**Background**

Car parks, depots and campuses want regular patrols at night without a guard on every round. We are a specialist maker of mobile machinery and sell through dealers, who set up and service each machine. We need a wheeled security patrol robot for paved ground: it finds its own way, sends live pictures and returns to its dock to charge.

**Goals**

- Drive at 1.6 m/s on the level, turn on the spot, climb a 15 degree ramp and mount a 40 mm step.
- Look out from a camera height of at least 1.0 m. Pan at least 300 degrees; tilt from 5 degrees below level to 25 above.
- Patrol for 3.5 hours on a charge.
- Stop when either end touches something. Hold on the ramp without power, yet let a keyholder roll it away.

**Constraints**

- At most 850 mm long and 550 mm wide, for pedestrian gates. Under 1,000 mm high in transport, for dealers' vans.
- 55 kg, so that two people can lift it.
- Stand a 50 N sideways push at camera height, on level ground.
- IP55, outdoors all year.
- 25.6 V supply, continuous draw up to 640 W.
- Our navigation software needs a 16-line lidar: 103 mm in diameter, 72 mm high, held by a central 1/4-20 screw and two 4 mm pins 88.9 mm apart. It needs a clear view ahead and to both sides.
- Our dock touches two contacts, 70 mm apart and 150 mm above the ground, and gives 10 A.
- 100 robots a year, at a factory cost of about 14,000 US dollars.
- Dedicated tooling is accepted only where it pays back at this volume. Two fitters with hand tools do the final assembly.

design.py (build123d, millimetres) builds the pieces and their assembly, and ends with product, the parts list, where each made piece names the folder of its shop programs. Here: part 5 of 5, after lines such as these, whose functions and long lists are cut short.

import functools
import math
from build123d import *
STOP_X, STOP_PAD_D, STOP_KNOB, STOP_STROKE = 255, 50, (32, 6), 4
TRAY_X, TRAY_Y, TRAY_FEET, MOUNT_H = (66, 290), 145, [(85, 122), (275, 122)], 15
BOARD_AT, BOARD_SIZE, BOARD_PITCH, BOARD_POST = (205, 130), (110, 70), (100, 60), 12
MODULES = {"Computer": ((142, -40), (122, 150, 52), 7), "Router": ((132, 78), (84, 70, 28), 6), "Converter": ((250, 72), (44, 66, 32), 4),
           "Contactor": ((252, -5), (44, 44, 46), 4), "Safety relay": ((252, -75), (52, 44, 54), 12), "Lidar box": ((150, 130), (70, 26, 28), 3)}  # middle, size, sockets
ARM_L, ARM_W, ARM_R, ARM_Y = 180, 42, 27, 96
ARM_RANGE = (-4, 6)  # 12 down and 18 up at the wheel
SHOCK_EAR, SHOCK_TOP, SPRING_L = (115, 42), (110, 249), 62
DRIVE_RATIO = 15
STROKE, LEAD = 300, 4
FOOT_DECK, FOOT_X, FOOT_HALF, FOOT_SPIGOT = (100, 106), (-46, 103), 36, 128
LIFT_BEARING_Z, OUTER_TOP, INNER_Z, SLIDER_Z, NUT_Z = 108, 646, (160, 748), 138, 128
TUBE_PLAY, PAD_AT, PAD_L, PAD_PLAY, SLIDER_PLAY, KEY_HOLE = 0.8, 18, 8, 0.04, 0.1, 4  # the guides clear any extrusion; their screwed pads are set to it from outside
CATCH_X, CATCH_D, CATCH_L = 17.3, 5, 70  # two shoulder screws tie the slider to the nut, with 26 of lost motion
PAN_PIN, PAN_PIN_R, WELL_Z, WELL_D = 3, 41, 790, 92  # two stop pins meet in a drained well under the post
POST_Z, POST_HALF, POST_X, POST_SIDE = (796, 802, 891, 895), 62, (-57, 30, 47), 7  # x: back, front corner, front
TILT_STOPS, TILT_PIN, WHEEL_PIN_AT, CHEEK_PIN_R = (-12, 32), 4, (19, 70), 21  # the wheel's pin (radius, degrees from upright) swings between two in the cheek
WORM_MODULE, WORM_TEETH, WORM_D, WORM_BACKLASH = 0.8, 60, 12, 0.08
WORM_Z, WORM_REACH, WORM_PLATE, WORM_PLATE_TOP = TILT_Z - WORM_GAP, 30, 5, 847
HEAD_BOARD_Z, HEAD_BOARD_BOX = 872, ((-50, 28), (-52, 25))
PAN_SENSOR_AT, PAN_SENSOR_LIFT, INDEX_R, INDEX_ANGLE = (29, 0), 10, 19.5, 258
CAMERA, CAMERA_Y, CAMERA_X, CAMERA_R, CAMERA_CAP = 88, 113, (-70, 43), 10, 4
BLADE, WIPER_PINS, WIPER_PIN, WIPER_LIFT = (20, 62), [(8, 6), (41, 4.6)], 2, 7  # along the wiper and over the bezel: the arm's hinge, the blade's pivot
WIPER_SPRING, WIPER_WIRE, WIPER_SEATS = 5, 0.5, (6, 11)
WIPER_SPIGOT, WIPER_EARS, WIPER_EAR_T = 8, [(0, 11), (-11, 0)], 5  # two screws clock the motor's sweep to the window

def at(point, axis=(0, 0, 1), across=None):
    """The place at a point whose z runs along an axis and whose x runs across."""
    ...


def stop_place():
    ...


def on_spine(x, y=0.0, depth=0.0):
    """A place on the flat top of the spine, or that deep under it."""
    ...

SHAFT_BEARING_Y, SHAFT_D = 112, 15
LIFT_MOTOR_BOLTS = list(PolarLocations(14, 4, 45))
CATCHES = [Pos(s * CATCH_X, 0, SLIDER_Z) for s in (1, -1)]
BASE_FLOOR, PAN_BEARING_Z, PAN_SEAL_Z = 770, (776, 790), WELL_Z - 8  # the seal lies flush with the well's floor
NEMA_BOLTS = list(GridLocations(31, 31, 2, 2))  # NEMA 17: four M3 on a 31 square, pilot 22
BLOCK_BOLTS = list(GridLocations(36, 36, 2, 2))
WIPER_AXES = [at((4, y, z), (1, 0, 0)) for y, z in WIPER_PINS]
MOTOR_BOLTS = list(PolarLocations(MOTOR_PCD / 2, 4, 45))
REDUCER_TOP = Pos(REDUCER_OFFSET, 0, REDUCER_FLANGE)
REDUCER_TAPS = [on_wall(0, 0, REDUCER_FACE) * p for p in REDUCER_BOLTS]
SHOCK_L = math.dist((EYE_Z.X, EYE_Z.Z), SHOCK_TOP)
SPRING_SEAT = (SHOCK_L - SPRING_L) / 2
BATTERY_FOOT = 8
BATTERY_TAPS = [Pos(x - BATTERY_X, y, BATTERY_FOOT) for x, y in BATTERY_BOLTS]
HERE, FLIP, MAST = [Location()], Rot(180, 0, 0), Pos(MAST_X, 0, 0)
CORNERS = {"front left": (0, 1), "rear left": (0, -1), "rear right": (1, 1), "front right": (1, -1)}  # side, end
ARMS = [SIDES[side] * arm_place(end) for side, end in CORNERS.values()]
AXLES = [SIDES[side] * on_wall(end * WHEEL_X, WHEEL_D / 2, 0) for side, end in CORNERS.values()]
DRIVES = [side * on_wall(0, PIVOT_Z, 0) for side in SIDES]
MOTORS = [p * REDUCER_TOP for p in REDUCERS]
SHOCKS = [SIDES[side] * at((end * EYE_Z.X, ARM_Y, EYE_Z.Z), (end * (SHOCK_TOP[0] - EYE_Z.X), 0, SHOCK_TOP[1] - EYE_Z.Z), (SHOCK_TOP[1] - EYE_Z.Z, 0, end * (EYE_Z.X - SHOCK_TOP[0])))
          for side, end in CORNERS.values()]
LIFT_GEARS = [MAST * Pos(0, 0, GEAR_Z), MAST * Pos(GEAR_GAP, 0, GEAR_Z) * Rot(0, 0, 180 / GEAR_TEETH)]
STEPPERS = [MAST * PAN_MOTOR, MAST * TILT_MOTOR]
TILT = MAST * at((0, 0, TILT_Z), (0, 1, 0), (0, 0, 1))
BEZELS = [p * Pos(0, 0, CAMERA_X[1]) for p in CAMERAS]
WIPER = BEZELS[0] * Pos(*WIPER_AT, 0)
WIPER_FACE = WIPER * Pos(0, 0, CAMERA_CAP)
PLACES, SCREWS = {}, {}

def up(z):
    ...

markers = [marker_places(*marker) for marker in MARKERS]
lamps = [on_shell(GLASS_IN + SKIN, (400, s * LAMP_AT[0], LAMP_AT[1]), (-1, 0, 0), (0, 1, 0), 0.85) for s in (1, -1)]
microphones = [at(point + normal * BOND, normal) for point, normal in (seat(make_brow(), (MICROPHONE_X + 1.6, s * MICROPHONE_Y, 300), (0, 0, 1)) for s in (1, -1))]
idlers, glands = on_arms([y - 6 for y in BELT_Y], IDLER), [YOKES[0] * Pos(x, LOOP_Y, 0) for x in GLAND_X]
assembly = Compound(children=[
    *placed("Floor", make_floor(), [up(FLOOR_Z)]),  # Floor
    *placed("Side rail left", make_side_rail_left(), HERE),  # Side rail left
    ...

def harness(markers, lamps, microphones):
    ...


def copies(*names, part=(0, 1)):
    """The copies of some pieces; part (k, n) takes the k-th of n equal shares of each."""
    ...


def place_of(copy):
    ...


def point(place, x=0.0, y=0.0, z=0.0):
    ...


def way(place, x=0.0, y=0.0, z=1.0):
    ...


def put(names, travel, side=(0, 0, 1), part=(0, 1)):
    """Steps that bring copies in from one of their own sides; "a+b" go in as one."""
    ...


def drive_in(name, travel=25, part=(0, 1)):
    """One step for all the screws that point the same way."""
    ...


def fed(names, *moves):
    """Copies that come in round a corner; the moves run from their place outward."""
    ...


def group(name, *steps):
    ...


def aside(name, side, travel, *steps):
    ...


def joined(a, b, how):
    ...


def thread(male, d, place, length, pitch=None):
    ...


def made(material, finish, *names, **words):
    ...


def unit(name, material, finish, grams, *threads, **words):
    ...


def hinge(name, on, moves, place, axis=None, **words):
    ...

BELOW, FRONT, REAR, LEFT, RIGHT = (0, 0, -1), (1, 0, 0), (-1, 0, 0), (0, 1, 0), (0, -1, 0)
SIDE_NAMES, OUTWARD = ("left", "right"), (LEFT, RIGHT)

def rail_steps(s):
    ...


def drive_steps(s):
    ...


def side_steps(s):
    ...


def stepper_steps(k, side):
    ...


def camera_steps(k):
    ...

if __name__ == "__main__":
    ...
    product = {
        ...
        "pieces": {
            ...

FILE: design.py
            **made("rubber EPDM", "black rubber", "Post gasket"), **made("rubber EPDM", "black rubber", "Back gasket", "Bezel gasket", folder="camera_gasket"),
            **made("foam", "black rubber", "Mast seal", "Pod gasket"),
            **made("ASA", "black plastic", "Leading belt case", "Trailing belt case"),
            **made("ASA", WHITE, "Side shell left", "Side shell right", "Nose", "Tail"),
            **made("ASA", NAVY, "Roof front", "Roof rear"),
            **made("PC", "black plastic", "Windscreen", "Window left", "Window right"),
            **made("PA12", BLUE, "Shoulder left", "Shoulder right", "Quarter left", "Quarter right", "Spoiler", "Shroud"),
            **made("PA12", NAVY, "Brow", "Lidar collar"),
            **made("PA12", "#26282c paint", "Pod", "Pod lid"),
            **made("PA12", "white plastic", "Wiper hub", "Wiper arm", "Wiper carrier"),
            **made("PA12", "grey plastic", "Side batten left", "Side batten right", "Nose batten", "Tail batten", "Dock block"),
            **made("resin", "#f4f8ff plastic", "Night lamp left", "Night lamp right"),
            **made("resin", "#3fdbe8 plastic", "Front marker", "Rear marker"),
            **made("resin", "#e0281e plastic", "Red lens"),
            **made("resin", "#1c30d8 plastic", "Blue lens"),
            **made("FR4", "green", "Control board", "Power board", "Head board", "Flasher board", "Blue flasher board"),
            **{name: {"bought": size} for name, size in SCREWS.items()},

            **{f"{use} insert": {"bought": "INSERT M4x6"} for use in ("Shroud", "End", "Side", "Pod", "Quarter")},
            **{f"{use} clinch nut": {"bought": f"CLINCH M{d}"} for use, d in (("Rail", 5), ("Dock", 5), ("Bridge", 5), ("Roof", 5), ("Driver", 4), ("Tray", 4))},
            **{f"{use} nut": {"bought": f"ISO10511 M{d}"} for use, d in (("Axle", 16), ("Buffer", 4), ("Tray", 4), ("Contact", 4))},
            **{f"{use} ring": {"bought": f"ORING {size}"} for use, size in (("Cap", "32x2"), ("Lidar", "102x3"), ("Base", "70x2"), ("Base screw", "5x1.5"), ("Boss", "29x1.5"), ("Wiper", "6x1"))},
            **{f"{use} bearing {ring}": {"bought": f"BEARING {number}"} for ring in ("inner", "outer")
               for use, number in (("Shaft", 6902), ("Axle", 6004), ("Lift", 6001), ("Pan", 6805), ("Tilt", 6803))},
            **{f"Pivot bearing {ring}": unit("ball bearing 6807-2RS, 35 x 47 x 7, stainless", "stainless steel", "steel", grams) for ring, grams in (("inner", 10), ("outer", 20))},
            "Axle washer": {"bought": "ISO7089 M16"}, "Roof washer": {"bought": "ISO7089 M5"}, "Lidar dowel": {"bought": "ISO2338 4x8"}, "Magnet": {"bought": "MAGNET 8x3"},
            "Board standoff": {"bought": f"STANDOFF M3x{BOARD_POST}"}, "Contact washer": {"bought": "ISO7089 M4"},
            **{f"{use} pin": {"bought": f"ISO2338 {d}x{length}"} for use, d, length in (("Pan stop", PAN_PIN, 10), ("Wheel stop", TILT_PIN, 16), ("Tilt stop", TILT_PIN, 20), ("Wiper", WIPER_PIN, 6))},
            "Cable gland": unit("split cable gland M16x1.5 for leads with plugs, 4 to 7 mm", "PA6", "black plastic", 8, thread(True, 16, Location(), 8, 1.5)),
            "Gland nut": unit("hex lock nut M16x1.5, 20 across flats, 2.8 high", "brass", "nickel", 3, thread(False, 16, up(2.8), 2.8, 1.5)),
            **{name: unit("miniature thrust ball bearing F5-12M, 5 x 12 x 4", "steel", "steel", 1) for name in ("Thrust seat", "Thrust race")},
            **{name: unit("miniature thrust ball bearing F4-9M, 4 x 9 x 4", "steel", "steel", 0.6) for name in ("Tip seat", "Tip race")},
            **{f"Idler bearing {ring}": unit("toothed idler HTD 5M, 40 teeth, 16 wide, sealed ball bearing, bore 20", material, material, grams) for ring, material, grams in (("inner", "steel", 22), ("outer", "aluminium", 105))},
            **{f"{size} eccentric screw": unit(f"flanged button head screw M6 x {length}, stainless A2", "stainless steel", "stainless steel", grams, thread(True, 6, Location(), length))
               for size, length, grams in (("Short", 35, 9), ("Long", 50, 12))},
            **{name: unit("set screw M6 x 8, acetal, flat ends, self-locking", "acetal (POM)", "white plastic", 0.3, thread(True, 6, Location(), PAD_L)) for name in ("Guide pad", "Slider pad")},
            "Contact sleeve": unit("round spacer 8 x 4.3 x 8, tinned brass", "brass", "brass", 2.4),
            "Reset button nut": unit("panel nut M16 x 1", "brass", "nickel", 2, thread(False, 16, up(3), 3, 1)), "Brake release nut": unit("panel nut M10 x 1", "brass", "nickel", 2, thread(False, 10, up(3), 3, 1)),
            **{name: unit("self-adhesive EPDM foam tape 3 x 1.5", "foam", "black rubber", 0.2, flexible=True)
               for name in ("Screen seal", *(f"{seam} seal {side}" for seam in SEAMS for side in SIDE_NAMES))},
            "Spoiler seal": unit("self-adhesive EPDM foam tape 3 x 3.5", "foam", "black rubber", 0.6, flexible=True),
            "Pod seal": unit("self-adhesive EPDM foam tape 6 x 5", "foam", "black rubber", 0.8, flexible=True),
            **{name: unit("bore circlip DIN 472 28 x 1.2, stainless", *CLIP_STEEL, 1.8, flexible=True) for name in ("Shaft circlip", "Foot circlip")},
            "Arm circlip": unit("shaft circlip DIN 471 35 x 1.5, stainless", *CLIP_STEEL, 4, flexible=True),
            "Bearing circlip": unit("bore circlip DIN 472 42 x 1.75, stainless", *CLIP_STEEL, 5.5, flexible=True),
            "Eye circlip": unit("bore circlip without lugs, snap ring SB 47 x 1.5, stainless", *CLIP_STEEL, 3.8, flexible=True),
            "Lead screw circlip": unit("shaft circlip DIN 471 12 x 1", "spring steel", "blackened steel", 0.5, flexible=True),
            "Deck circlip": unit("bore circlip DIN 472 37 x 1.5", "spring steel", "blackened steel", 3.7, flexible=True),
            "Pan circlip": unit("shaft circlip DIN 471 25 x 1.2", "spring steel", "blackened steel", 1.8, flexible=True),
            **{name: unit("parallel key DIN 6885 A 5 x 5 x 25", BAR, "steel", 4.7) for name in ("Reducer key", "Pulley key")},
            "Axle key": unit("parallel key DIN 6885 A 6 x 6 x 63", BAR, "steel", 17),
            **{name: unit("shoulder screw 8 x 16, M6, ISO 7379, 12.9, zinc flake", "alloy steel 12.9", "zinc steel", 13.5, thread(True, 6, Location(), 11))
               for name in ("Lower shock screw", "Upper shock screw")},
            "Catch screw": unit(f"shoulder screw {CATCH_D} x {CATCH_L}, M4, stainless", "stainless steel", "stainless steel", 13.5, thread(True, 4, Location(), 8)),
            "Lidar diamond pin": unit("diamond locating pin 4 x 8, press-fit shank, stainless", "stainless steel", "stainless steel", 0.6),
            "Lidar screw": unit("socket cap screw 1/4-20 UNC x 3/8", "stainless steel", "steel", 5, thread(True, 6.35, Location(), 9.5, 1.27)),
            **{name: unit(f"male-female hexagon standoff M3 x {length} + 6, brass", "brass", "brass", 0.2 * length, thread(True, 3, Location(), 6), thread(False, 3, up(length), 7))
               for name, length in (("Sensor standoff", PAN_SENSOR_LIFT), ("Long standoff", HEAD_BOARD_Z - POST_Z[1]), ("Short standoff", HEAD_BOARD_Z - WORM_PLATE_TOP))},
            "Antenna nut": unit("panel nut M12 x 1", "brass", "nickel", 4, thread(False, 12, up(4), 4, 1)),
            **{name: unit("panel nut M22 x 1", "brass", "nickel", 8, thread(False, 22, up(5), 5, 1)) for name in ("Stop button nut", "Main switch nut")},
            "Rubber buffer": unit("rubber buffer mount 15 x 15 M4, two studs 10 mm", "zinc steel and rubber", "black rubber", 7.6, thread(True, 4, Location(), 10), thread(True, 4, up(MOUNT_H + 10), 10)),
            **{f"{use} grommet": unit(f"slit push-in grommet for a {hole} mm hole, {hole} x {inside}, {wall} mm panel, EPDM", "rubber", "black rubber", 0.7)
               for use, hole, inside, wall in (("Dock", 12, 8, 2), ("Shelf", 12, 8, 2), ("Tube", 12, 8, 3), ("Marker", 12, 8, 1), ("Bridge", 18, 12, 3))},
            "Cable grip": unit("split strain relief insert for a 6 and a 4 mm cable, EPDM", "rubber", "black rubber", 1.5),
            "Shroud bead": unit("polyurethane seam sealant, a bed 0.5 thick", "rubber", "black rubber", 1.2, flexible=True),
            **{f"Seam bead {side}": unit("polyurethane seam sealant, a bead 1 x 2.5", "rubber", "black rubber", 0.6, flexible=True) for side in SIDE_NAMES},
            "Filter": unit("fan filter mat, 56 across, 7 thick", "foam", "white plastic", 0.5),
            "Plate bush": unit("cable bush, hole 24, EPDM", "rubber", "black rubber", 1),
            "Stop sleeve": unit("bump stop bush 16 x 22 x 14, NR 70 Shore", "rubber", "black rubber", 3),
            "Pan seal": unit("radial lip seal 50/72/8, NBR", "rubber", "black rubber", 35),
            "Tilt seal": unit("radial lip seal 17/26/5, NBR", "rubber", "black rubber", 4),
            "Bumper edge": unit("safety contact edge 22 x 24, EPDM, 8k2 end resistor, 470 long", "rubber", "black rubber", 280),
            "Drive pulley": unit("timing pulley HTD 5M, 40 teeth, 34 wide, no flanges, bore 15, keyway", "aluminium", "aluminium", 245),
            "Wheel pulley": unit("timing pulley HTD 5M, 40 teeth, 15 mm belt, bore 20, keyway", "aluminium", "aluminium", 166),
            "Belt": unit("timing belt HTD 565-5M-15, endless, 113 teeth", "rubber", "black rubber", 29, flexible=True),
            "Reducer case": unit(REDUCER, "aluminium", "grey paint", 850, *(thread(False, 6, p, 11) for p in REDUCER_TAPS), *(thread(False, 5, REDUCER_TOP * p, 12) for p in MOTOR_BOLTS)),
            "Reducer input": unit(REDUCER, "steel", "steel", 160), "Reducer output": unit(REDUCER, "bronze", "steel", 250),
            "Drive motor": unit(SERVO, "aluminium and steel", BLACK, 950), "Drive rotor": unit(SERVO, "steel", "steel", 350),
            "Drive brake": unit(SERVO, "steel", "blackened steel", 450), "Drive encoder": unit(SERVO, "plastic", "black plastic", 90),
            "Shock body": unit(SHOCK, "aluminium", "aluminium", 75, thread(True, 24, up(30), 16, 1)), "Shock rod": unit(SHOCK, "steel", "chrome", 45),
            "Spring collar": unit("preload ring M24 x 1, 34 across", "aluminium", "aluminium", 5, thread(False, 24, Location(), 4, 1)),
            "Lead screw": unit(LEAD_SCREW, "steel", "steel", 490), "Lead nut": unit(LEAD_SCREW, "bronze", "bronze", 160, *(thread(False, 4, p, SLIDER_Z - NUT_Z) for p in CATCHES)),
            "Lift motor": unit(GEAR_MOTOR, "steel and zinc", "zinc steel", 410, *(thread(False, 3, p, 7) for p in LIFT_MOTOR_BOLTS)),
            "Lift motor shaft": unit(GEAR_MOTOR, "steel", "steel", 11),
            "Stepper": unit(STEPPER, "steel and aluminium", BLACK, 135, *(thread(False, 3, p, 4.5) for p in NEMA_BOLTS)), "Stepper shaft": unit(STEPPER, "steel", "steel", 6),
            "Wiper motor": unit(WIPER_MOTOR, "steel", "steel", 17, *(thread(False, 3, Pos(ear), WIPER_EAR_T) for ear in WIPER_EARS)), "Wiper shaft": unit(WIPER_MOTOR, "steel", "steel", 1),
            "Wiper blade": unit("wiper rubber, 42 long, EPDM", "rubber", "black rubber", 0.1),
            "Battery": unit("LiFePO4 battery pack 25.6 V 20 Ah with protection board, thermistor and 40 A fuse, IP65 case", "steel case", BLACK, 5200, *(thread(False, 5, p, BATTERY_FOOT) for p in BATTERY_TAPS)),
            "Computer": unit("fanless industrial computer 12 V 45 W, with inertial sensor, Ethernet, CAN and audio", "aluminium", "aluminium", 1300),
            "Router": unit("4G and Wi-Fi router with Ethernet switch, 12 V 6 W", "steel case", BLACK, 260),
            "Converter": unit("DC-DC converter 24 V to 12 V, 10 A", "aluminium", "aluminium", 190),
            "Contactor": unit("two-pole DC contactor 50 A, coil 24 V 2 W", "plastic", "black plastic", 180),
            "Safety relay": unit("two-zone safety relay, 24 V 3 W: two-channel stop loop with manual reset, six 6 A contacts; two 8k2 edges with automatic reset, outputs for each; three signal contacts", "plastic", "yellow plastic", 210),
            "Lidar box": unit("lidar interface box, 12 V 3 A fused input, Ethernet", "plastic", "black plastic", 70),
            "Reset button": unit("push button 16 mm, NO, 24 V 1 A, IP67", "stainless steel", "stainless steel", 14, thread(True, 16, up(10), 14, 1)),
            "Brake release": unit("key-locked pull knob with two Bowden cables and an interlock switch, two NC contacts 24 V 1 A, M10 bush, IP65", "steel and plastic", "black plastic", 40, thread(True, 10, up(8), 12, 1)),
            "Servo driver": unit("servo driver 24 V, 15 A, 35 A peak, CAN, encoder input, safe-torque-off and forward and reverse inhibit inputs, brake output, built-in brake chopper", "aluminium", BLACK, 300),
            "Lidar": unit(LIDAR, "aluminium", "#1c1f2a paint", 770, thread(False, 6.35, FLIP, 8, 1.27)), "Lidar window": unit(LIDAR, "PC", "#161e52 plastic", 60),
            "Antenna": unit("puck antenna 4G, Wi-Fi and GNSS, M12 stud", "zinc", "chrome", 60, thread(True, 12, Location(), 12, 1)),
            "Stop button": unit(STOP, "stainless steel", "#e8d8d8 paint", 45, thread(True, 22, Location(), 14, 1)), "Stop knob": unit(STOP, "PA6", "#d8203a plastic", 5),
            "Main switch": unit("rotary main switch 22 mm, 48 V 50 A", "plastic", "black plastic", 70, thread(True, 22, Location(), 10, 1)),
            "Speaker": unit("speaker 50 mm, 8 ohm 3 W, waterproof cone", "steel", "black plastic", 45),
            "Fan": unit("fan 60 x 15, 24 V 1.5 W", "plastic", "black plastic", 35), "Fan guard": unit("finger guard 60, plastic", "plastic", "black plastic", 4),
            "Microphone": unit("electret microphone capsule 9.7 x 4.5, with water-tight membrane", "aluminium", "black plastic", 1),
            "Night LED": unit("LED bar 24 V 3 W, five white LEDs with 30 degree lenses and driver on a finned aluminium heat sink", "aluminium", "aluminium", 40),
            "Marker LED": unit("LED strip 24 V 1 W, 90 long, potted", "FR4", "white plastic", 3),
            "Infrared lamp": unit("infrared LED lamp 12 V 2 W with optic", "aluminium", "#c8ccd4 plastic", 3),
            **{name: unit(SONAR, "plastic", "black plastic", 15) for name in ("Nose sonar", "Tail sonar")},
            "Dock receiver": unit("infrared docking sensor 20 mm, gives the bearing of the dock's beacon, 24 V, RS-485, IP67", "plastic", "black plastic", 12),
            "Pod sonar": unit("ultrasonic range sensor 20 mm with horn, 24 V, RS-485, IP67", "plastic", "#3a3d44 plastic", 18),
            "Twin sonar": unit("twin ultrasonic range sensor, 24 V, RS-485, IP67", "plastic", "#6a6e76 plastic", 20),
            "Drop sensor": unit("time-of-flight depth sensor, 65 degree field, 24 V, RS-485, IP65", "plastic", "black plastic", 11),
            "Switch row": unit("row of 31 Hall switches 10 mm apart, 24 V, analogue output, potted in a flat case", "plastic", "black plastic", 25),
            "Home sensor": unit("optical reflex home sensor 3.3 V, 1 to 4 mm", "plastic", "black plastic", 1.5),
            "Camera block": unit("network zoom camera block 12 V 5 W, picture and control by Ethernet, night vision", "plastic and steel", "black plastic", 280,
                                 *(thread(False, 3, at((0, 0, CAMERA_X[0]), BELOW, FRONT) * p, 6) for p in BLOCK_BOLTS)),
            "Clear glass": unit("optical window 48 x 2.3, coated", "glass", "clear", 10), "Dark glass": unit("optical window 38 x 2.3, tinted", "glass", "#262a30 plastic", 6.5)},
        "bodies": {
            "frame": copies("Floor"), "stop knob": copies("Stop knob"),
            **{f"{side} drive": copies("Reducer output", "Drive shaft", "Shaft bearing inner", "Shaft spacer", "Reducer key", "Pulley key", "Drive pulley", "End washer", "Shaft screw", part=(s, 2))
               for s, side in enumerate(SIDE_NAMES)},
            **{f"{side} rotor": copies("Drive rotor", "Reducer input", part=(s, 2)) for s, side in enumerate(SIDE_NAMES)},
            **{arm: copies("Swing arm", "Pivot bearing outer", "Eye circlip", "Axle bearing outer", "Bearing circlip", "Belt", "Case screw", "Belt guard", "Guard screw", "Idler bearing inner", "Lower shock screw", part=(k, 4))
               + copies(*(("Leading belt case", "Short eccentric", "Short eccentric screw"), ("Trailing belt case", "Long eccentric", "Long eccentric screw"))[k % 2], part=(k // 2, 2))
               for k, arm in enumerate(arms)},
            **{f"{c} idler": copies("Idler bearing outer", part=(k, 4)) for k, c in enumerate(CORNERS)},
            **{wheel: copies("Axle", "Axle bearing inner", "Axle spacer", "Axle key", "Wheel pulley", "Pulley spacer", "Rim", "Tyre", "Axle washer", "Axle nut", "Hub cap", "Cap ring", part=(k, 4))
               for k, wheel in enumerate(wheels)},
            **{f"{c} shock": copies("Shock body", "Spring collar", "Shock spring", part=(k, 4)) for k, c in enumerate(CORNERS)},
            **{f"{c} rod": copies("Shock rod", part=(k, 4)) for k, c in enumerate(CORNERS)},
            "lead screw": [*copies("Lead screw", "Lift bearing inner", "Lead screw circlip"), "Lift gear-1", "Gear set screw-1"],
            "lift motor": ["Lift motor shaft-1", "Lift gear-2", "Gear set screw-2"],
            "mast": [*copies("Lead nut", "Catch screw", "Slider", "Slider pad", "Magnet", "Cable grip", "Inner tube", "Slider screw", "Tube grommet", "Plate bush", "Tube plug", "Plug screw", "Head plate", "Plate screw", "Pod", "Pod insert", "Pod screw",
                             "Pod gasket", "Pod lid", "Base ring", "Base screw ring", "Red lens", "Blue lens", "Flasher board", "Blue flasher board", "Pod seal", "Pod sonar", "Twin sonar", "Drop sensor", "Pan base", "Base screw", "Pan seal",
                             "Pan spindle", "Spindle screw", "Pan bearing inner", "Pan spacer", "Pan circlip"), "Worm wheel-1", "Wheel set screw-1", "Pan stop pin-1"],
            "post": copies("Pan deck", "Deck circlip", "Pan bearing outer", "Stepper", "Thrust seat", "Tip seat", "Worm bracket", "Bracket shim", "Stepper screw", "Bracket screw", "Sensor standoff", "Home sensor", "Sensor screw", "Post shell", "Deck screw",
                           "Post gasket", "Post lid", "Lid screw", "Long standoff", "Short standoff", "Head board", "Head board screw", "Tilt boss", "Tilt bearing outer", "Tilt seal", "Boss screw", "Boss ring", "Tilt stop pin") + ["Pan stop pin-2"],
            **{f"{axis} worm": copies("Stepper shaft", "Thrust race", "Tip race", "Worm", "Worm set screw", part=(k, 2)) for k, axis in enumerate(("pan", "tilt"))},
            "cameras": [*copies("Tilt shaft", "Tilt bearing inner", "Camera housing", "Housing set screw", "Back gasket", "Bezel gasket", "Camera back", "Camera block", "Block screw", "Back screw", "Lamp bezel",
                                "Plain bezel", "Bezel screw", "Clear glass", "Dark glass", "Infrared lamp", "Wiper motor", "Wiper ring", "Wiper screw", "Sun shield", "Wheel stop pin"), "Worm wheel-2", "Wheel set screw-2"],
            "wiper": copies("Wiper shaft", "Wiper hub", "Wiper spring"), "wiper arm": copies("Wiper arm", "Wiper pin"), "wiper blade": copies("Wiper carrier", "Wiper blade")},
        "joins": [
            *([f"Side rail {side}-1", copy, "weld"] for s, side in enumerate(SIDE_NAMES)
              for copy in copies("Floor", "End wall", "Rib") + copies("Post", "Stiffener", "Front splash plate", "Rear splash plate", part=(s, 2))),
            *joined("Floor", "End wall", "weld"), *joined("Floor", "Rib", "weld"), *joined("Cable grip", "Slider", "clamp"),
            *([copy, f"Side rail {side}-1", "press"] for s, side in enumerate(SIDE_NAMES) for copy in copies("Rail clinch nut", "Driver clinch nut", "Board standoff", part=(s, 2))),
            *([copy, "End wall-2", "press"] for copy in copies("Dock clinch nut")),
            *([f"Idler bearing inner-{k + 1}", f"{('Short', 'Long')[k % 2]} eccentric-{k // 2 + 1}", "press"] for k in range(4)),
            *([f"Stop sleeve-{k + 1}", f"Post-{k + 1 + k // 2 * 2}", "glue"] for k in range(4)),
            ["Bumper edge-1", "Front bumper bar-1", "glue"], ["Bumper edge-2", "Rear bumper bar-1", "glue"],
            ["Pan stop pin-1", "Pan base-1", "press"], ["Pan stop pin-2", "Pan deck-1", "press"], ["Wheel stop pin-1", "Worm wheel-2", "press"], ["Slider-1", "Lead nut-1", "rests"],
            *joined("Camera housing", "Tilt shaft", "glue"),  # retaining compound seals each bore
            *(join for a, b in (("Shaft bearing inner", "Drive shaft"), ("Shaft bearing outer", "Pivot sleeve"), ("Pivot bearing outer", "Swing arm"), ("Axle bearing outer", "Swing arm"),
                                ("Cap ring", "Rim"), ("Lidar dowel", "Lidar bridge"), ("Lidar diamond pin", "Lidar bridge"), ("Lift bearing outer", "Lift foot"), ("Pan bearing outer", "Pan deck"), ("Pan seal", "Pan base"),
                                ("Tilt bearing outer", "Tilt boss"), ("Tilt bearing inner", "Tilt shaft"), ("Tilt seal", "Tilt boss"), ("Axle bearing inner", "Axle"),
                                ("Lift bearing inner", "Lead screw"), ("Pan bearing inner", "Pan spindle"), ("Plate bush", "Head plate"),
                                ("Bridge clinch nut", "Hoop"), ("Roof clinch nut", "Hoop"), ("Tray clinch nut", "Tray"),
                                ("Tilt stop pin", "Post shell"), ("Shroud insert", "Shroud"), ("Pod insert", "Pod")) for join in joined(a, b, "press")),  # the knurled inserts are melted in
            *([insert, f"{batten}-1", "press"] for name, battens in (("End insert", ("Nose batten", "Tail batten")), ("Side insert", ("Side batten left", "Side batten right")), ("Quarter insert", ("Quarter left", "Quarter right")))
              for k, batten in enumerate(battens) for insert in copies(name, part=(k, 2))),
            # The shroud is screwed down on a bed of sealant, not glued
            *(join for a, b in (("Tyre", "Rim"), ("Wiper hub", "Wiper shaft"), ("Lidar collar", "Roof front"), ("Shroud bead", "Shroud"), ("Shroud bead", "Roof front"), ("Shroud bead", "Roof rear"), ("Brow", "Roof front"), ("Spoiler", "Roof rear"), ("Microphone", "Brow"),
                                ("Nose batten", "Nose"), ("Windscreen", "Nose"), ("Night LED", "Windscreen"), ("Nose sonar", "Nose"), ("Tail batten", "Tail"), ("Speaker", "Tail batten"), ("Tail sonar", "Tail batten"), ("Dock receiver", "Tail batten"),
                                ("Switch row", "Outer tube"), ("Red lens", "Pod"), ("Blue lens", "Pod"), ("Pod sonar", "Pod"), ("Twin sonar", "Pod"),
                                ("Drop sensor", "Pod"), ("Infrared lamp", "Lamp bezel"), ("Wiper pin", "Wiper arm"), ("Wiper blade", "Wiper carrier"), ("Pod seal", "Inner tube"), ("Flasher board", "Pod"), ("Blue flasher board", "Pod"),
                                ("Screen seal", "Windscreen"), ("Spoiler seal", "Tail"), ("Sun shield", "Camera housing")) for join in joined(a, b, "glue")),
            ["Clear glass-1", "Lamp bezel-1", "glue"], ["Dark glass-1", "Plain bezel-1", "glue"],
            *([a, b, "glue"] for s, side in enumerate(SIDE_NAMES) for a, b in (
                (f"Shoulder {side}-1", "Roof front-1"), (f"Quarter {side}-1", "Roof rear-1"), (f"Seam bead {side}-1", "Roof front-1"), (f"Seam bead {side}-1", "Roof rear-1"), (f"Night lamp {side}-1", "Windscreen-1"),
                (f"Quarter {side}-1", "Spoiler-1"), *((f"{seam} seal {side}-1", f"{panel} {side}-1") for seam, panel in SEAMS.items()),
                *((copy, f"Side shell {side}-1") for copy in (f"Side batten {side}-1", f"Window {side}-1", f"Front marker-{s + 1}", f"Rear marker-{s + 1}")),
                (f"Marker LED-{2 * s + 1}", f"Front marker-{s + 1}"), (f"Marker LED-{2 * s + 2}", f"Rear marker-{s + 1}")))],
        "joints": [
            *(hinge(f"{side} drive", "frame", f"{side} drive", DRIVES[s] * up(SHAFT_BEARING_Y), LEFT) for s, side in enumerate(SIDE_NAMES)),
            *(hinge(f"{side} rotor", "frame", f"{side} rotor", MOTORS[s]) for s, side in enumerate(SIDE_NAMES)),
            *(hinge(arm, "frame", arm, ARMS[k], range=ARM_RANGE) for k, arm in enumerate(arms)),
            *(hinge(wheel, arms[k], wheel, AXLES[k] * up(ARM_Y), LEFT) for k, wheel in enumerate(wheels)),
            *(hinge(f"{c} idler", arms[k], f"{c} idler", idlers[k] * up(6)) for k, c in enumerate(CORNERS)),
            *(hinge(f"{c} shock", arms[k], f"{c} shock", SHOCKS[k], LEFT) for k, c in enumerate(CORNERS)),
            *({**hinge(f"{c} rod", f"{c} shock", f"{c} rod", SHOCKS[k] * up(SHOCK_L / 2)), "type": "slide"} for k, c in enumerate(CORNERS)),
            {**hinge("lift", "frame", "mast", MAST * up(OUTER_TOP), range=[0, STROKE]), "type": "slide"},
            hinge("lead screw", "frame", "lead screw", MAST * up(FOOT_SPIGOT)), hinge("lift motor", "frame", "lift motor", LIFT_GEARS[1]),
            hinge("pan", "mast", "post", MAST * up(PAN_SEAL_Z), range=pan_stops), hinge("tilt", "post", "cameras", TILT, RIGHT, range=TILT_STOPS),  # the controller keeps to 348 and -10 to 30 degrees
            hinge("pan worm", "post", "pan worm", STEPPERS[0]), hinge("tilt worm", "post", "tilt worm", STEPPERS[1]),
            hinge("wiper", "cameras", "wiper", WIPER, range=[0, 85]),
            hinge("wiper arm", "wiper", "wiper arm", WIPER_FACE * WIPER_AXES[0] * up(-4), range=[0, WIPER_LIFT]),
            hinge("wiper blade", "wiper arm", "wiper blade", WIPER_FACE * WIPER_AXES[1] * up(-4), range=[-1.5, 1.5], holds_by="load"),  # the glass lines the blade up
            {**hinge("stop button", "frame", "stop knob", stop_place() * FLIP, range={"slide": [0, STOP_STROKE], "turn": [0, 45]}, holds_by=["Stop button-1", "Stop knob-1"]), "type": "turn-slide"}],
        "bends": [["Wiper blade-1", "Lamp bezel-1"], ["Wiper blade-1", "Clear glass-1"]],
        "stops": [*({"joint": arm, "at": end, "between": [f"Swing arm-{k + 1}", f"Stop sleeve-{k + 1}"]} for k, arm in enumerate(arms) for end in ARM_RANGE),
                  {"joint": "lift", "at": 0, "between": ["Lead nut-1", "Lift foot-1"]}, {"joint": "lift", "at": STROKE, "between": ["Lead nut-1", "Lead screw-1"]},
                  *({"joint": "pan", "at": end, "between": ["Pan stop pin-2", "Pan stop pin-1"]} for end in pan_stops),
                  *({"joint": "tilt", "at": end, "between": ["Wheel stop pin-1", f"Tilt stop pin-{k + 1}"]} for k, end in enumerate(TILT_STOPS)),
                  {"joint": "wiper arm", "at": WIPER_LIFT, "between": ["Wiper arm-1", "Wiper hub-1"]}],
        "loops": [{"between": [f"{c} rod", "frame"], "at": point(SHOCKS[k], z=SHOCK_L), "axis": LEFT} for k, c in enumerate(CORNERS)],
        "springs": [*({"copy": f"Shock spring-{k + 1}", "from": [f"{c} shock", point(SHOCKS[k], z=SPRING_SEAT)], "to": [f"{c} rod", point(SHOCKS[k], z=SPRING_SEAT + SPRING_L)]}
                      for k, c in enumerate(CORNERS)),
                    {"copy": "Wiper spring-1", "from": ["wiper", point(WIPER_FACE, z=WIPER_SEATS[0])], "to": ["wiper arm", point(WIPER_FACE, z=WIPER_SEATS[1])]}],
        "couples": [
            *({"follows": f"{side} rotor", "drive": f"{side} drive", "ratio": DRIVE_RATIO, "between": copies("Reducer input", "Reducer output", part=(s, 2)), "unit": True}
              for s, side in enumerate(SIDE_NAMES)),
            *({"follows": wheel, "drive": f"{SIDE_NAMES[k // 2]} drive", "between": [f"Wheel pulley-{k + 1}", f"Drive pulley-{k // 2 + 1}"], "belt": f"Belt-{k + 1}"} for k, wheel in enumerate(wheels)),
            *({"follows": f"{c} idler", "drive": f"{SIDE_NAMES[k // 2]} drive", "between": [f"Idler bearing outer-{k + 1}", f"Drive pulley-{k // 2 + 1}"], "belt": f"Belt-{k + 1}"} for k, c in enumerate(CORNERS)),
            {"follows": "lead screw", "drive": "lift", "ratio": -360 / LEAD, "between": ["Lead screw-1", "Lead nut-1"], "unit": True},
            {"follows": "lift motor", "drive": "lead screw", "ratio": -1, "between": ["Lift gear-2", "Lift gear-1"]},
            {"follows": "pan worm", "drive": "pan", "ratio": -WORM_TEETH, "between": ["Worm-1", "Worm wheel-1"]},
            {"follows": "tilt worm", "drive": "tilt", "ratio": -WORM_TEETH, "between": ["Worm-2", "Worm wheel-2"]}],
        # Drive: 0.8 N m x 15 x 0.8; the 15 degree slope asks 7.5, turning on the spot 15. Each brake gives 0.5 x 15 / 0.75 = 10 N m, so a stop is 0.37 g. Pitched on its springs, the robot
        # tips at 0.49 g with the mast up and 0.57 with it down. The controller ramps at 0.1 g, which up 15 degrees makes (0.1 + sin 15) / cos 15 = 0.37, and caps the thrust of both
        # sides together at 0.4 g. It lowers the mast where the inertial sensor reads over 5 degrees, and keeps to 0.5 m/s with the mast up and 0.3 at a kerb.
        # At a kerb on level ground, with the mast down, it lifts that cap to the drives' peak.
        # It slows to 0.15 m/s, which the edges can absorb, in reverse and when lidar or sonars see anything near. Before it reverses, it turns the head to face forward, so that the rear edge touches first.
        # Lift: 0.9 N m on a lead of 4 at 0.3; its bridge stops at 1.4 A. Going down, the catch's lost motion leaves a hand under the pod with the mast's weight of 70 N; the motor runs
        # at a quarter of its voltage, and reverses when its encoder slows or the switch row shows the mast 15 behind the nut. Pulled up by hand, the mast rises 26, and never past the up stop screws.
        # Pan and tilt: 0.14 N m at rest, 0.09 running, x 60 x 0.4; each homes from its stop pin to its one mark. The wiper runs on until its park contact closes, clear of the window.
        "drives": [
            *({"joint": f"{side} drive", "by": copies("Drive motor", "Drive rotor", part=(s, 2)), "rated": 9.5, "peak": 25, "speed": 1146, "brake": True} for s, side in enumerate(SIDE_NAMES)),
            {"joint": "lift", "by": ["Lift motor-1", "Lift motor shaft-1"], "rated": 400, "peak": 550, "speed": 12},
            *({"joint": axis, "by": copies("Stepper", "Stepper shaft", part=(k, 2)), "rated": 2, "peak": 3.3, "speed": speed} for k, (axis, speed) in enumerate((("pan", 60), ("tilt", 30)))),
            {"joint": "wiper", "by": ["Wiper motor-1", "Wiper shaft-1"], "rated": 0.1, "peak": 0.2, "speed": 360}],
        "tools": [{"on": "Camera block-2", "at": point(BEZELS[1]), "payload_kg": 0.5}],
        "rolls": {"along": FRONT, "wheels": [[wheel, f"Tyre-{k + 1}"] for k, wheel in enumerate(wheels)], "driven_by": wheels[0]},
        # Rails: 25.6 V from the pack and its own fuse, through the main switch and a 40 A fuse on the power board. Drives 24 A (50 A for seconds) through the contactor;
        # 10 A fuse to converter, safety relay and control board, where each thin lead has a fuse of its own (head 3 A, lift 2 A, the others 0.5 A).
        # The dock's 10 A pass a 15 A fuse and two ideal diodes in series, either of which keeps its contacts dead, to the pack's side of the main switch: switched off, the robot is dead and still charges.
        # 12 V, 6 A from the converter: computer, router, and the lidar through its interface box. Each servo driver feeds its motor and encoder, and its brake through the safety relay.
        # Stop loop: the stop button and the brake release's switch in series. The safety relay's six contacts open both brake leads, so the brakes close whatever the drivers do,
        # both safe-torque-off channels, the contactor's coil, and the run rail, which feeds the lift's bridge and, up the mast, holds on the switch for both steppers and the wiper.
        # Computer and cameras stay on. The reset button in the tail restarts it. The knob beside it frees both brakes with no power, but only with its key; while it is out, the relay can't be reset.
        # Bumper edges: each sets that direction's inhibit input on both servo drivers, which stop; the contactor stays in, so the robot backs off, and the edge resets itself.
        # The control board reads the relay's three signal contacts (stopped, front edge, rear edge), the lift's switch row, sonars and dock receiver, and drives lift motor, lamps, markers, red and blue flashers and fan.
        # Every lead is fitted with its plugs on: glands and grommets are split, and no plug on the mast is over 10 across its smallest section.
        "cables": harness(markers, lamps, microphones),
        "order": [
            *put("Floor", 50), *rail_steps(0), *rail_steps(1), *put("End wall", 60, FRONT, (0, 2)),
            *aside("rear wall", REAR, 60, put("End wall", 30, FRONT, (1, 2)), drive_in("Dock clinch nut", 10)), *put("Rib", 200, LEFT), *put("Stiffener", 140, LEFT),
            *put("Front splash plate", 150, FRONT), *put("Rear splash plate", 150, FRONT), *put("Post", 140), *put("Stop sleeve", 140), *put("Marker grommet", 45),
            *drive_in("Rubber buffer", 30), *drive_in("Buffer nut", 210), *drive_steps(0), *drive_steps(1),
            *aside("lift", (0, 0, 1), 300, put("Lift foot", 50), put("Lift bearing inner+Lift bearing outer", 30), put("Foot circlip", 15), put("Lift motor+Lift motor shaft", 50, BELOW), drive_in("Lift motor screw", 40),
                   aside("carriage", (0, 0, 1), 150, put("Lead screw+Lead nut", 50), put("Slider", 360), drive_in("Catch screw", 360), drive_in("Slider pad"), put("Magnet", 15), put("Cable grip", 20, LEFT),
                         put("Inner tube", 330), drive_in("Slider screw")),
                   put("Lead screw circlip", 40, BELOW), put("Lift gear", 35, BELOW), drive_in("Gear set screw", 45), put("Outer tube", 660), drive_in("Column screw"), drive_in("Up stop screw"),
                   put("Top guide", 140), drive_in("Guide pad"), put("Mast seal", 110), put("Tube grommet", 15), put("Tube plug", 30), drive_in("Plug screw"), put("Switch row", 15)),
            *drive_in("Foot screw"), group("front yoke", put("Yoke", 30, part=(0, 2)), put("Cable gland", 20), drive_in("Gland nut", 15)),
            *fed(["@front yoke"], (20, 0, 0), (0, 0, 500)), *fed(["Yoke-2"], (-20, 0, 0), (0, 0, 500)), *drive_in("Yoke screw", 500), *put("Dock grommet", 40),
            *aside("dock", REAR, 50, put("Dock block", 30), drive_in("Contact sleeve", 12), put("Charging contact", 12), drive_in("Contact screw"), drive_in("Contact washer", 55), drive_in("Contact nut", 55)), *drive_in("Dock screw", 70),
            # The electrics go in from above, and are plugged up and tested while the frame is open
            *put("Battery", 200), *drive_in("Battery screw"),
            *aside("tray", (0, 0, 1), 80, put("Tray", 30), drive_in("Tray clinch nut", 10), *(put(name, 70) for name in MODULES), drive_in("Module screw", 70)), *drive_in("Tray nut", 80),
            *put("Servo driver", 60), *drive_in("Driver screw", 60), *put("Control board", 40), *put("Power board", 40), *drive_in("Board screw", 40),
            *(step for k in (0, 1) for step in aside(f"hoop {k + 1}", (0, 0, 1), 150, put("Hoop", 30, part=(k, 2)), drive_in("Bridge clinch nut", 150, (k, 2)),
                                                     [step for copy in copies("Roof clinch nut", part=(k, 2)) for step in fed([copy], way(place_of(copy), z=10), (40, 0, 0))])),
            *drive_in("Hoop screw", 160),
            *aside("lidar", (0, 0, 1), 60, put("Lidar bridge", 30), put("Bridge grommet", 15), put("Lidar dowel", 12), put("Lidar diamond pin", 12), put("Lidar+Lidar window", 15), drive_in("Lidar screw", 80)), *drive_in("Bridge screw", 40),
            *aside("roof", (0, 0, 1), 460, put("Roof front", 30), put("Roof rear", 30), aside("shroud", way(on_spine(0)), 40, put("Shroud", 30), drive_in("Shroud insert", 12), put("Shroud bead", 12, BELOW)),
                   drive_in("Shroud screw", 100), *(put(name, 150, BELOW) for name in ("Brow", "Spoiler", "Shoulder left", "Shoulder right", "Quarter left", "Quarter right")),
                   drive_in("Quarter insert", 12), put("Seam bead left", 150, LEFT), put("Seam bead right", 150, RIGHT),
                   aside("collar", (0, 0, 1), 30, put("Lidar collar", 30), put("Lidar ring", 15)), put("Antenna", 30), drive_in("Antenna nut", 160), put("Stop button+Stop knob", 60), drive_in("Stop button nut", 100)),
            *put("Roof washer", 60), *drive_in("Roof screw", 60), *drive_in("Quarter screw", 150), *put("Lidar cap", 20), *drive_in("Cap set screw"),
            *aside("nose", FRONT, 120, put("Nose", 30), aside("nose batten", REAR, 80, put("Nose batten", 30), drive_in("End insert", 12, (0, 2)), put("Shelf grommet", 25, part=(0, 2))), put("Windscreen", 90, REAR),
                   put("Night lamp left", 40, FRONT), put("Night lamp right", 40, FRONT), put("Night LED", 80, BELOW), put("Nose sonar", 35), put("Screen seal", 15)),
            *aside("tail", REAR, 100, put("Tail", 30), aside("tail batten", FRONT, 60, put("Tail batten", 30), drive_in("End insert", 12, (1, 2)), put("Shelf grommet", 90, part=(1, 2)), put("Main switch", 45),
                                                             drive_in("Main switch nut", 30), put("Reset button", 50, BELOW), drive_in("Reset button nut", 40), put("Brake release", 50, BELOW), drive_in("Brake release nut", 40),
                                                             put("Speaker", 40), put("Filter", 40), put("Fan", 35), put("Fan guard", 20), drive_in("Fan screw", 40)),
                   put("Tail sonar", 35), put("Dock receiver", 35), put("Spoiler seal", 15)),
            *drive_in("End screw", 140), *put("Microphone", 12),
            *(step for s, side in enumerate(SIDE_NAMES) for step in aside(f"{side} side", OUTWARD[s], 80, put(f"Side shell {side}", 30), side_steps(s))),
            *drive_in("Side screw", 150),
            *(step for k, (end, side) in enumerate((("Front", FRONT), ("Rear", REAR)))
              for step in aside(f"{end.lower()} bumper", side, 90, put(f"{end} bumper bar", 30), put("Bumper edge", 60, FRONT, (k, 2)))), *drive_in("Bumper screw", 40),
            {"put": copies("Pod seal"), "in_place": "wound"},
            *aside("pod", (0, 0, 1), 100, put("Pod", 30), drive_in("Pod insert", 12), put("Red lens", 30, LEFT), put("Blue lens", 30, RIGHT),
                   [{"put": [copy], "path": [[v * 7 for v in way(place_of(copy), z=-1)], [0, 0, 100]]} for copy in ("Drop sensor-1", "Twin sonar-1")],
                   fed(["Flasher board-1", "Blue flasher board-1"], (0, 0, 70)), put("Pod sonar", 25), put("Head plate", 15), drive_in("Pod screw")),
            *drive_in("Plate screw"), *put("Plate bush", 15), *put("Pod gasket", 20), *put("Pod lid", 20), *put("Base ring", 10), *put("Base screw ring", 10),
            *aside("head", (0, 0, 1), 30, put("Pan deck", 30), put("Pan stop pin", 15, BELOW, (1, 2)), put("Deck circlip", 15, BELOW, (0, 2)), put("Deck circlip", 20, part=(1, 2)), put("Pan bearing inner+Pan bearing outer", 15, BELOW, (0, 2)), put("Pan spindle", 60, BELOW), put("Pan spacer", 60),
                   put("Pan bearing inner+Pan bearing outer", 50, part=(1, 2)), put("Pan circlip", 40), put("Worm wheel", 25, part=(0, 2)), drive_in("Wheel set screw", 50, (0, 2)),
                   drive_in("Sensor standoff", 40), put("Home sensor", 40, REAR, (0, 2)), drive_in("Sensor screw", 40, (0, 2)), stepper_steps(0, REAR), stepper_steps(1, LEFT),
                   put("Home sensor", 20, part=(1, 2)), drive_in("Sensor screw", 20, (1, 2)), drive_in("Long standoff", 70), drive_in("Short standoff", 30),
                   aside("post", (0, 0, 1), 90, put("Post shell", 30), aside("tilt wheel", (0, 0, 1), 75, put("Worm wheel", 20, part=(1, 2)), put("Wheel stop pin", 20)),
                         put("Tilt shaft", 160), drive_in("Wheel set screw", 45, (1, 2)), drive_in("Tilt stop pin", 25),
                         *(aside(f"{side} boss", OUTWARD[s], 35, put("Tilt boss", 15, part=(s, 2)), put("Tilt bearing inner+Tilt bearing outer", 12, BELOW, (s, 2)),
                                 put("Tilt seal", 12, part=(s, 2)), put("Boss ring", 10, BELOW, (s, 2))) for s, side in enumerate(SIDE_NAMES)), drive_in("Boss screw")),
                   drive_in("Deck screw", 50), put("Head board", 35), drive_in("Head board screw", 35),
                   aside("pan base", BELOW, 45, put("Pan base", 30), put("Pan seal", 20), put("Pan stop pin", 15, part=(0, 2))), drive_in("Spindle screw")),
            *drive_in("Base screw", 30), *camera_steps(0), *camera_steps(1),
            *aside("wiper", FRONT, 12, put("Wiper hub", 10), put("Wiper spring", 10), put("Wiper arm", 12), aside("blade", REAR, 12, put("Wiper carrier", 10), put("Wiper blade", 10, BELOW)), drive_in("Wiper pin", 10)),
            *put("Post gasket", 15), *put("Post lid", 15), *drive_in("Lid screw")],  # last, once the leads are plugged into the top of the head board
        "show": [{"move": {"left drive": 300, "right drive": 300}, "seconds": 1.4}, {"move": {"lift": STROKE}, "seconds": 1.3}, {"light": True, "seconds": 0.3},
                 {"move": {"pan": -100, "tilt": 30}, "seconds": 1}, {"move": {"pan": 100, "tilt": -10, "wiper": 85}, "seconds": 1.2},
                 {"move": {"pan": 0, "tilt": 0, "wiper": 0, "lift": 0}, "seconds": 1.2}],
        "spec": {"grams": 55000, "size": [750, 470, None], "volts": 25.6, "watts": 640, "ip": 55, "run_hours": 3.5}}
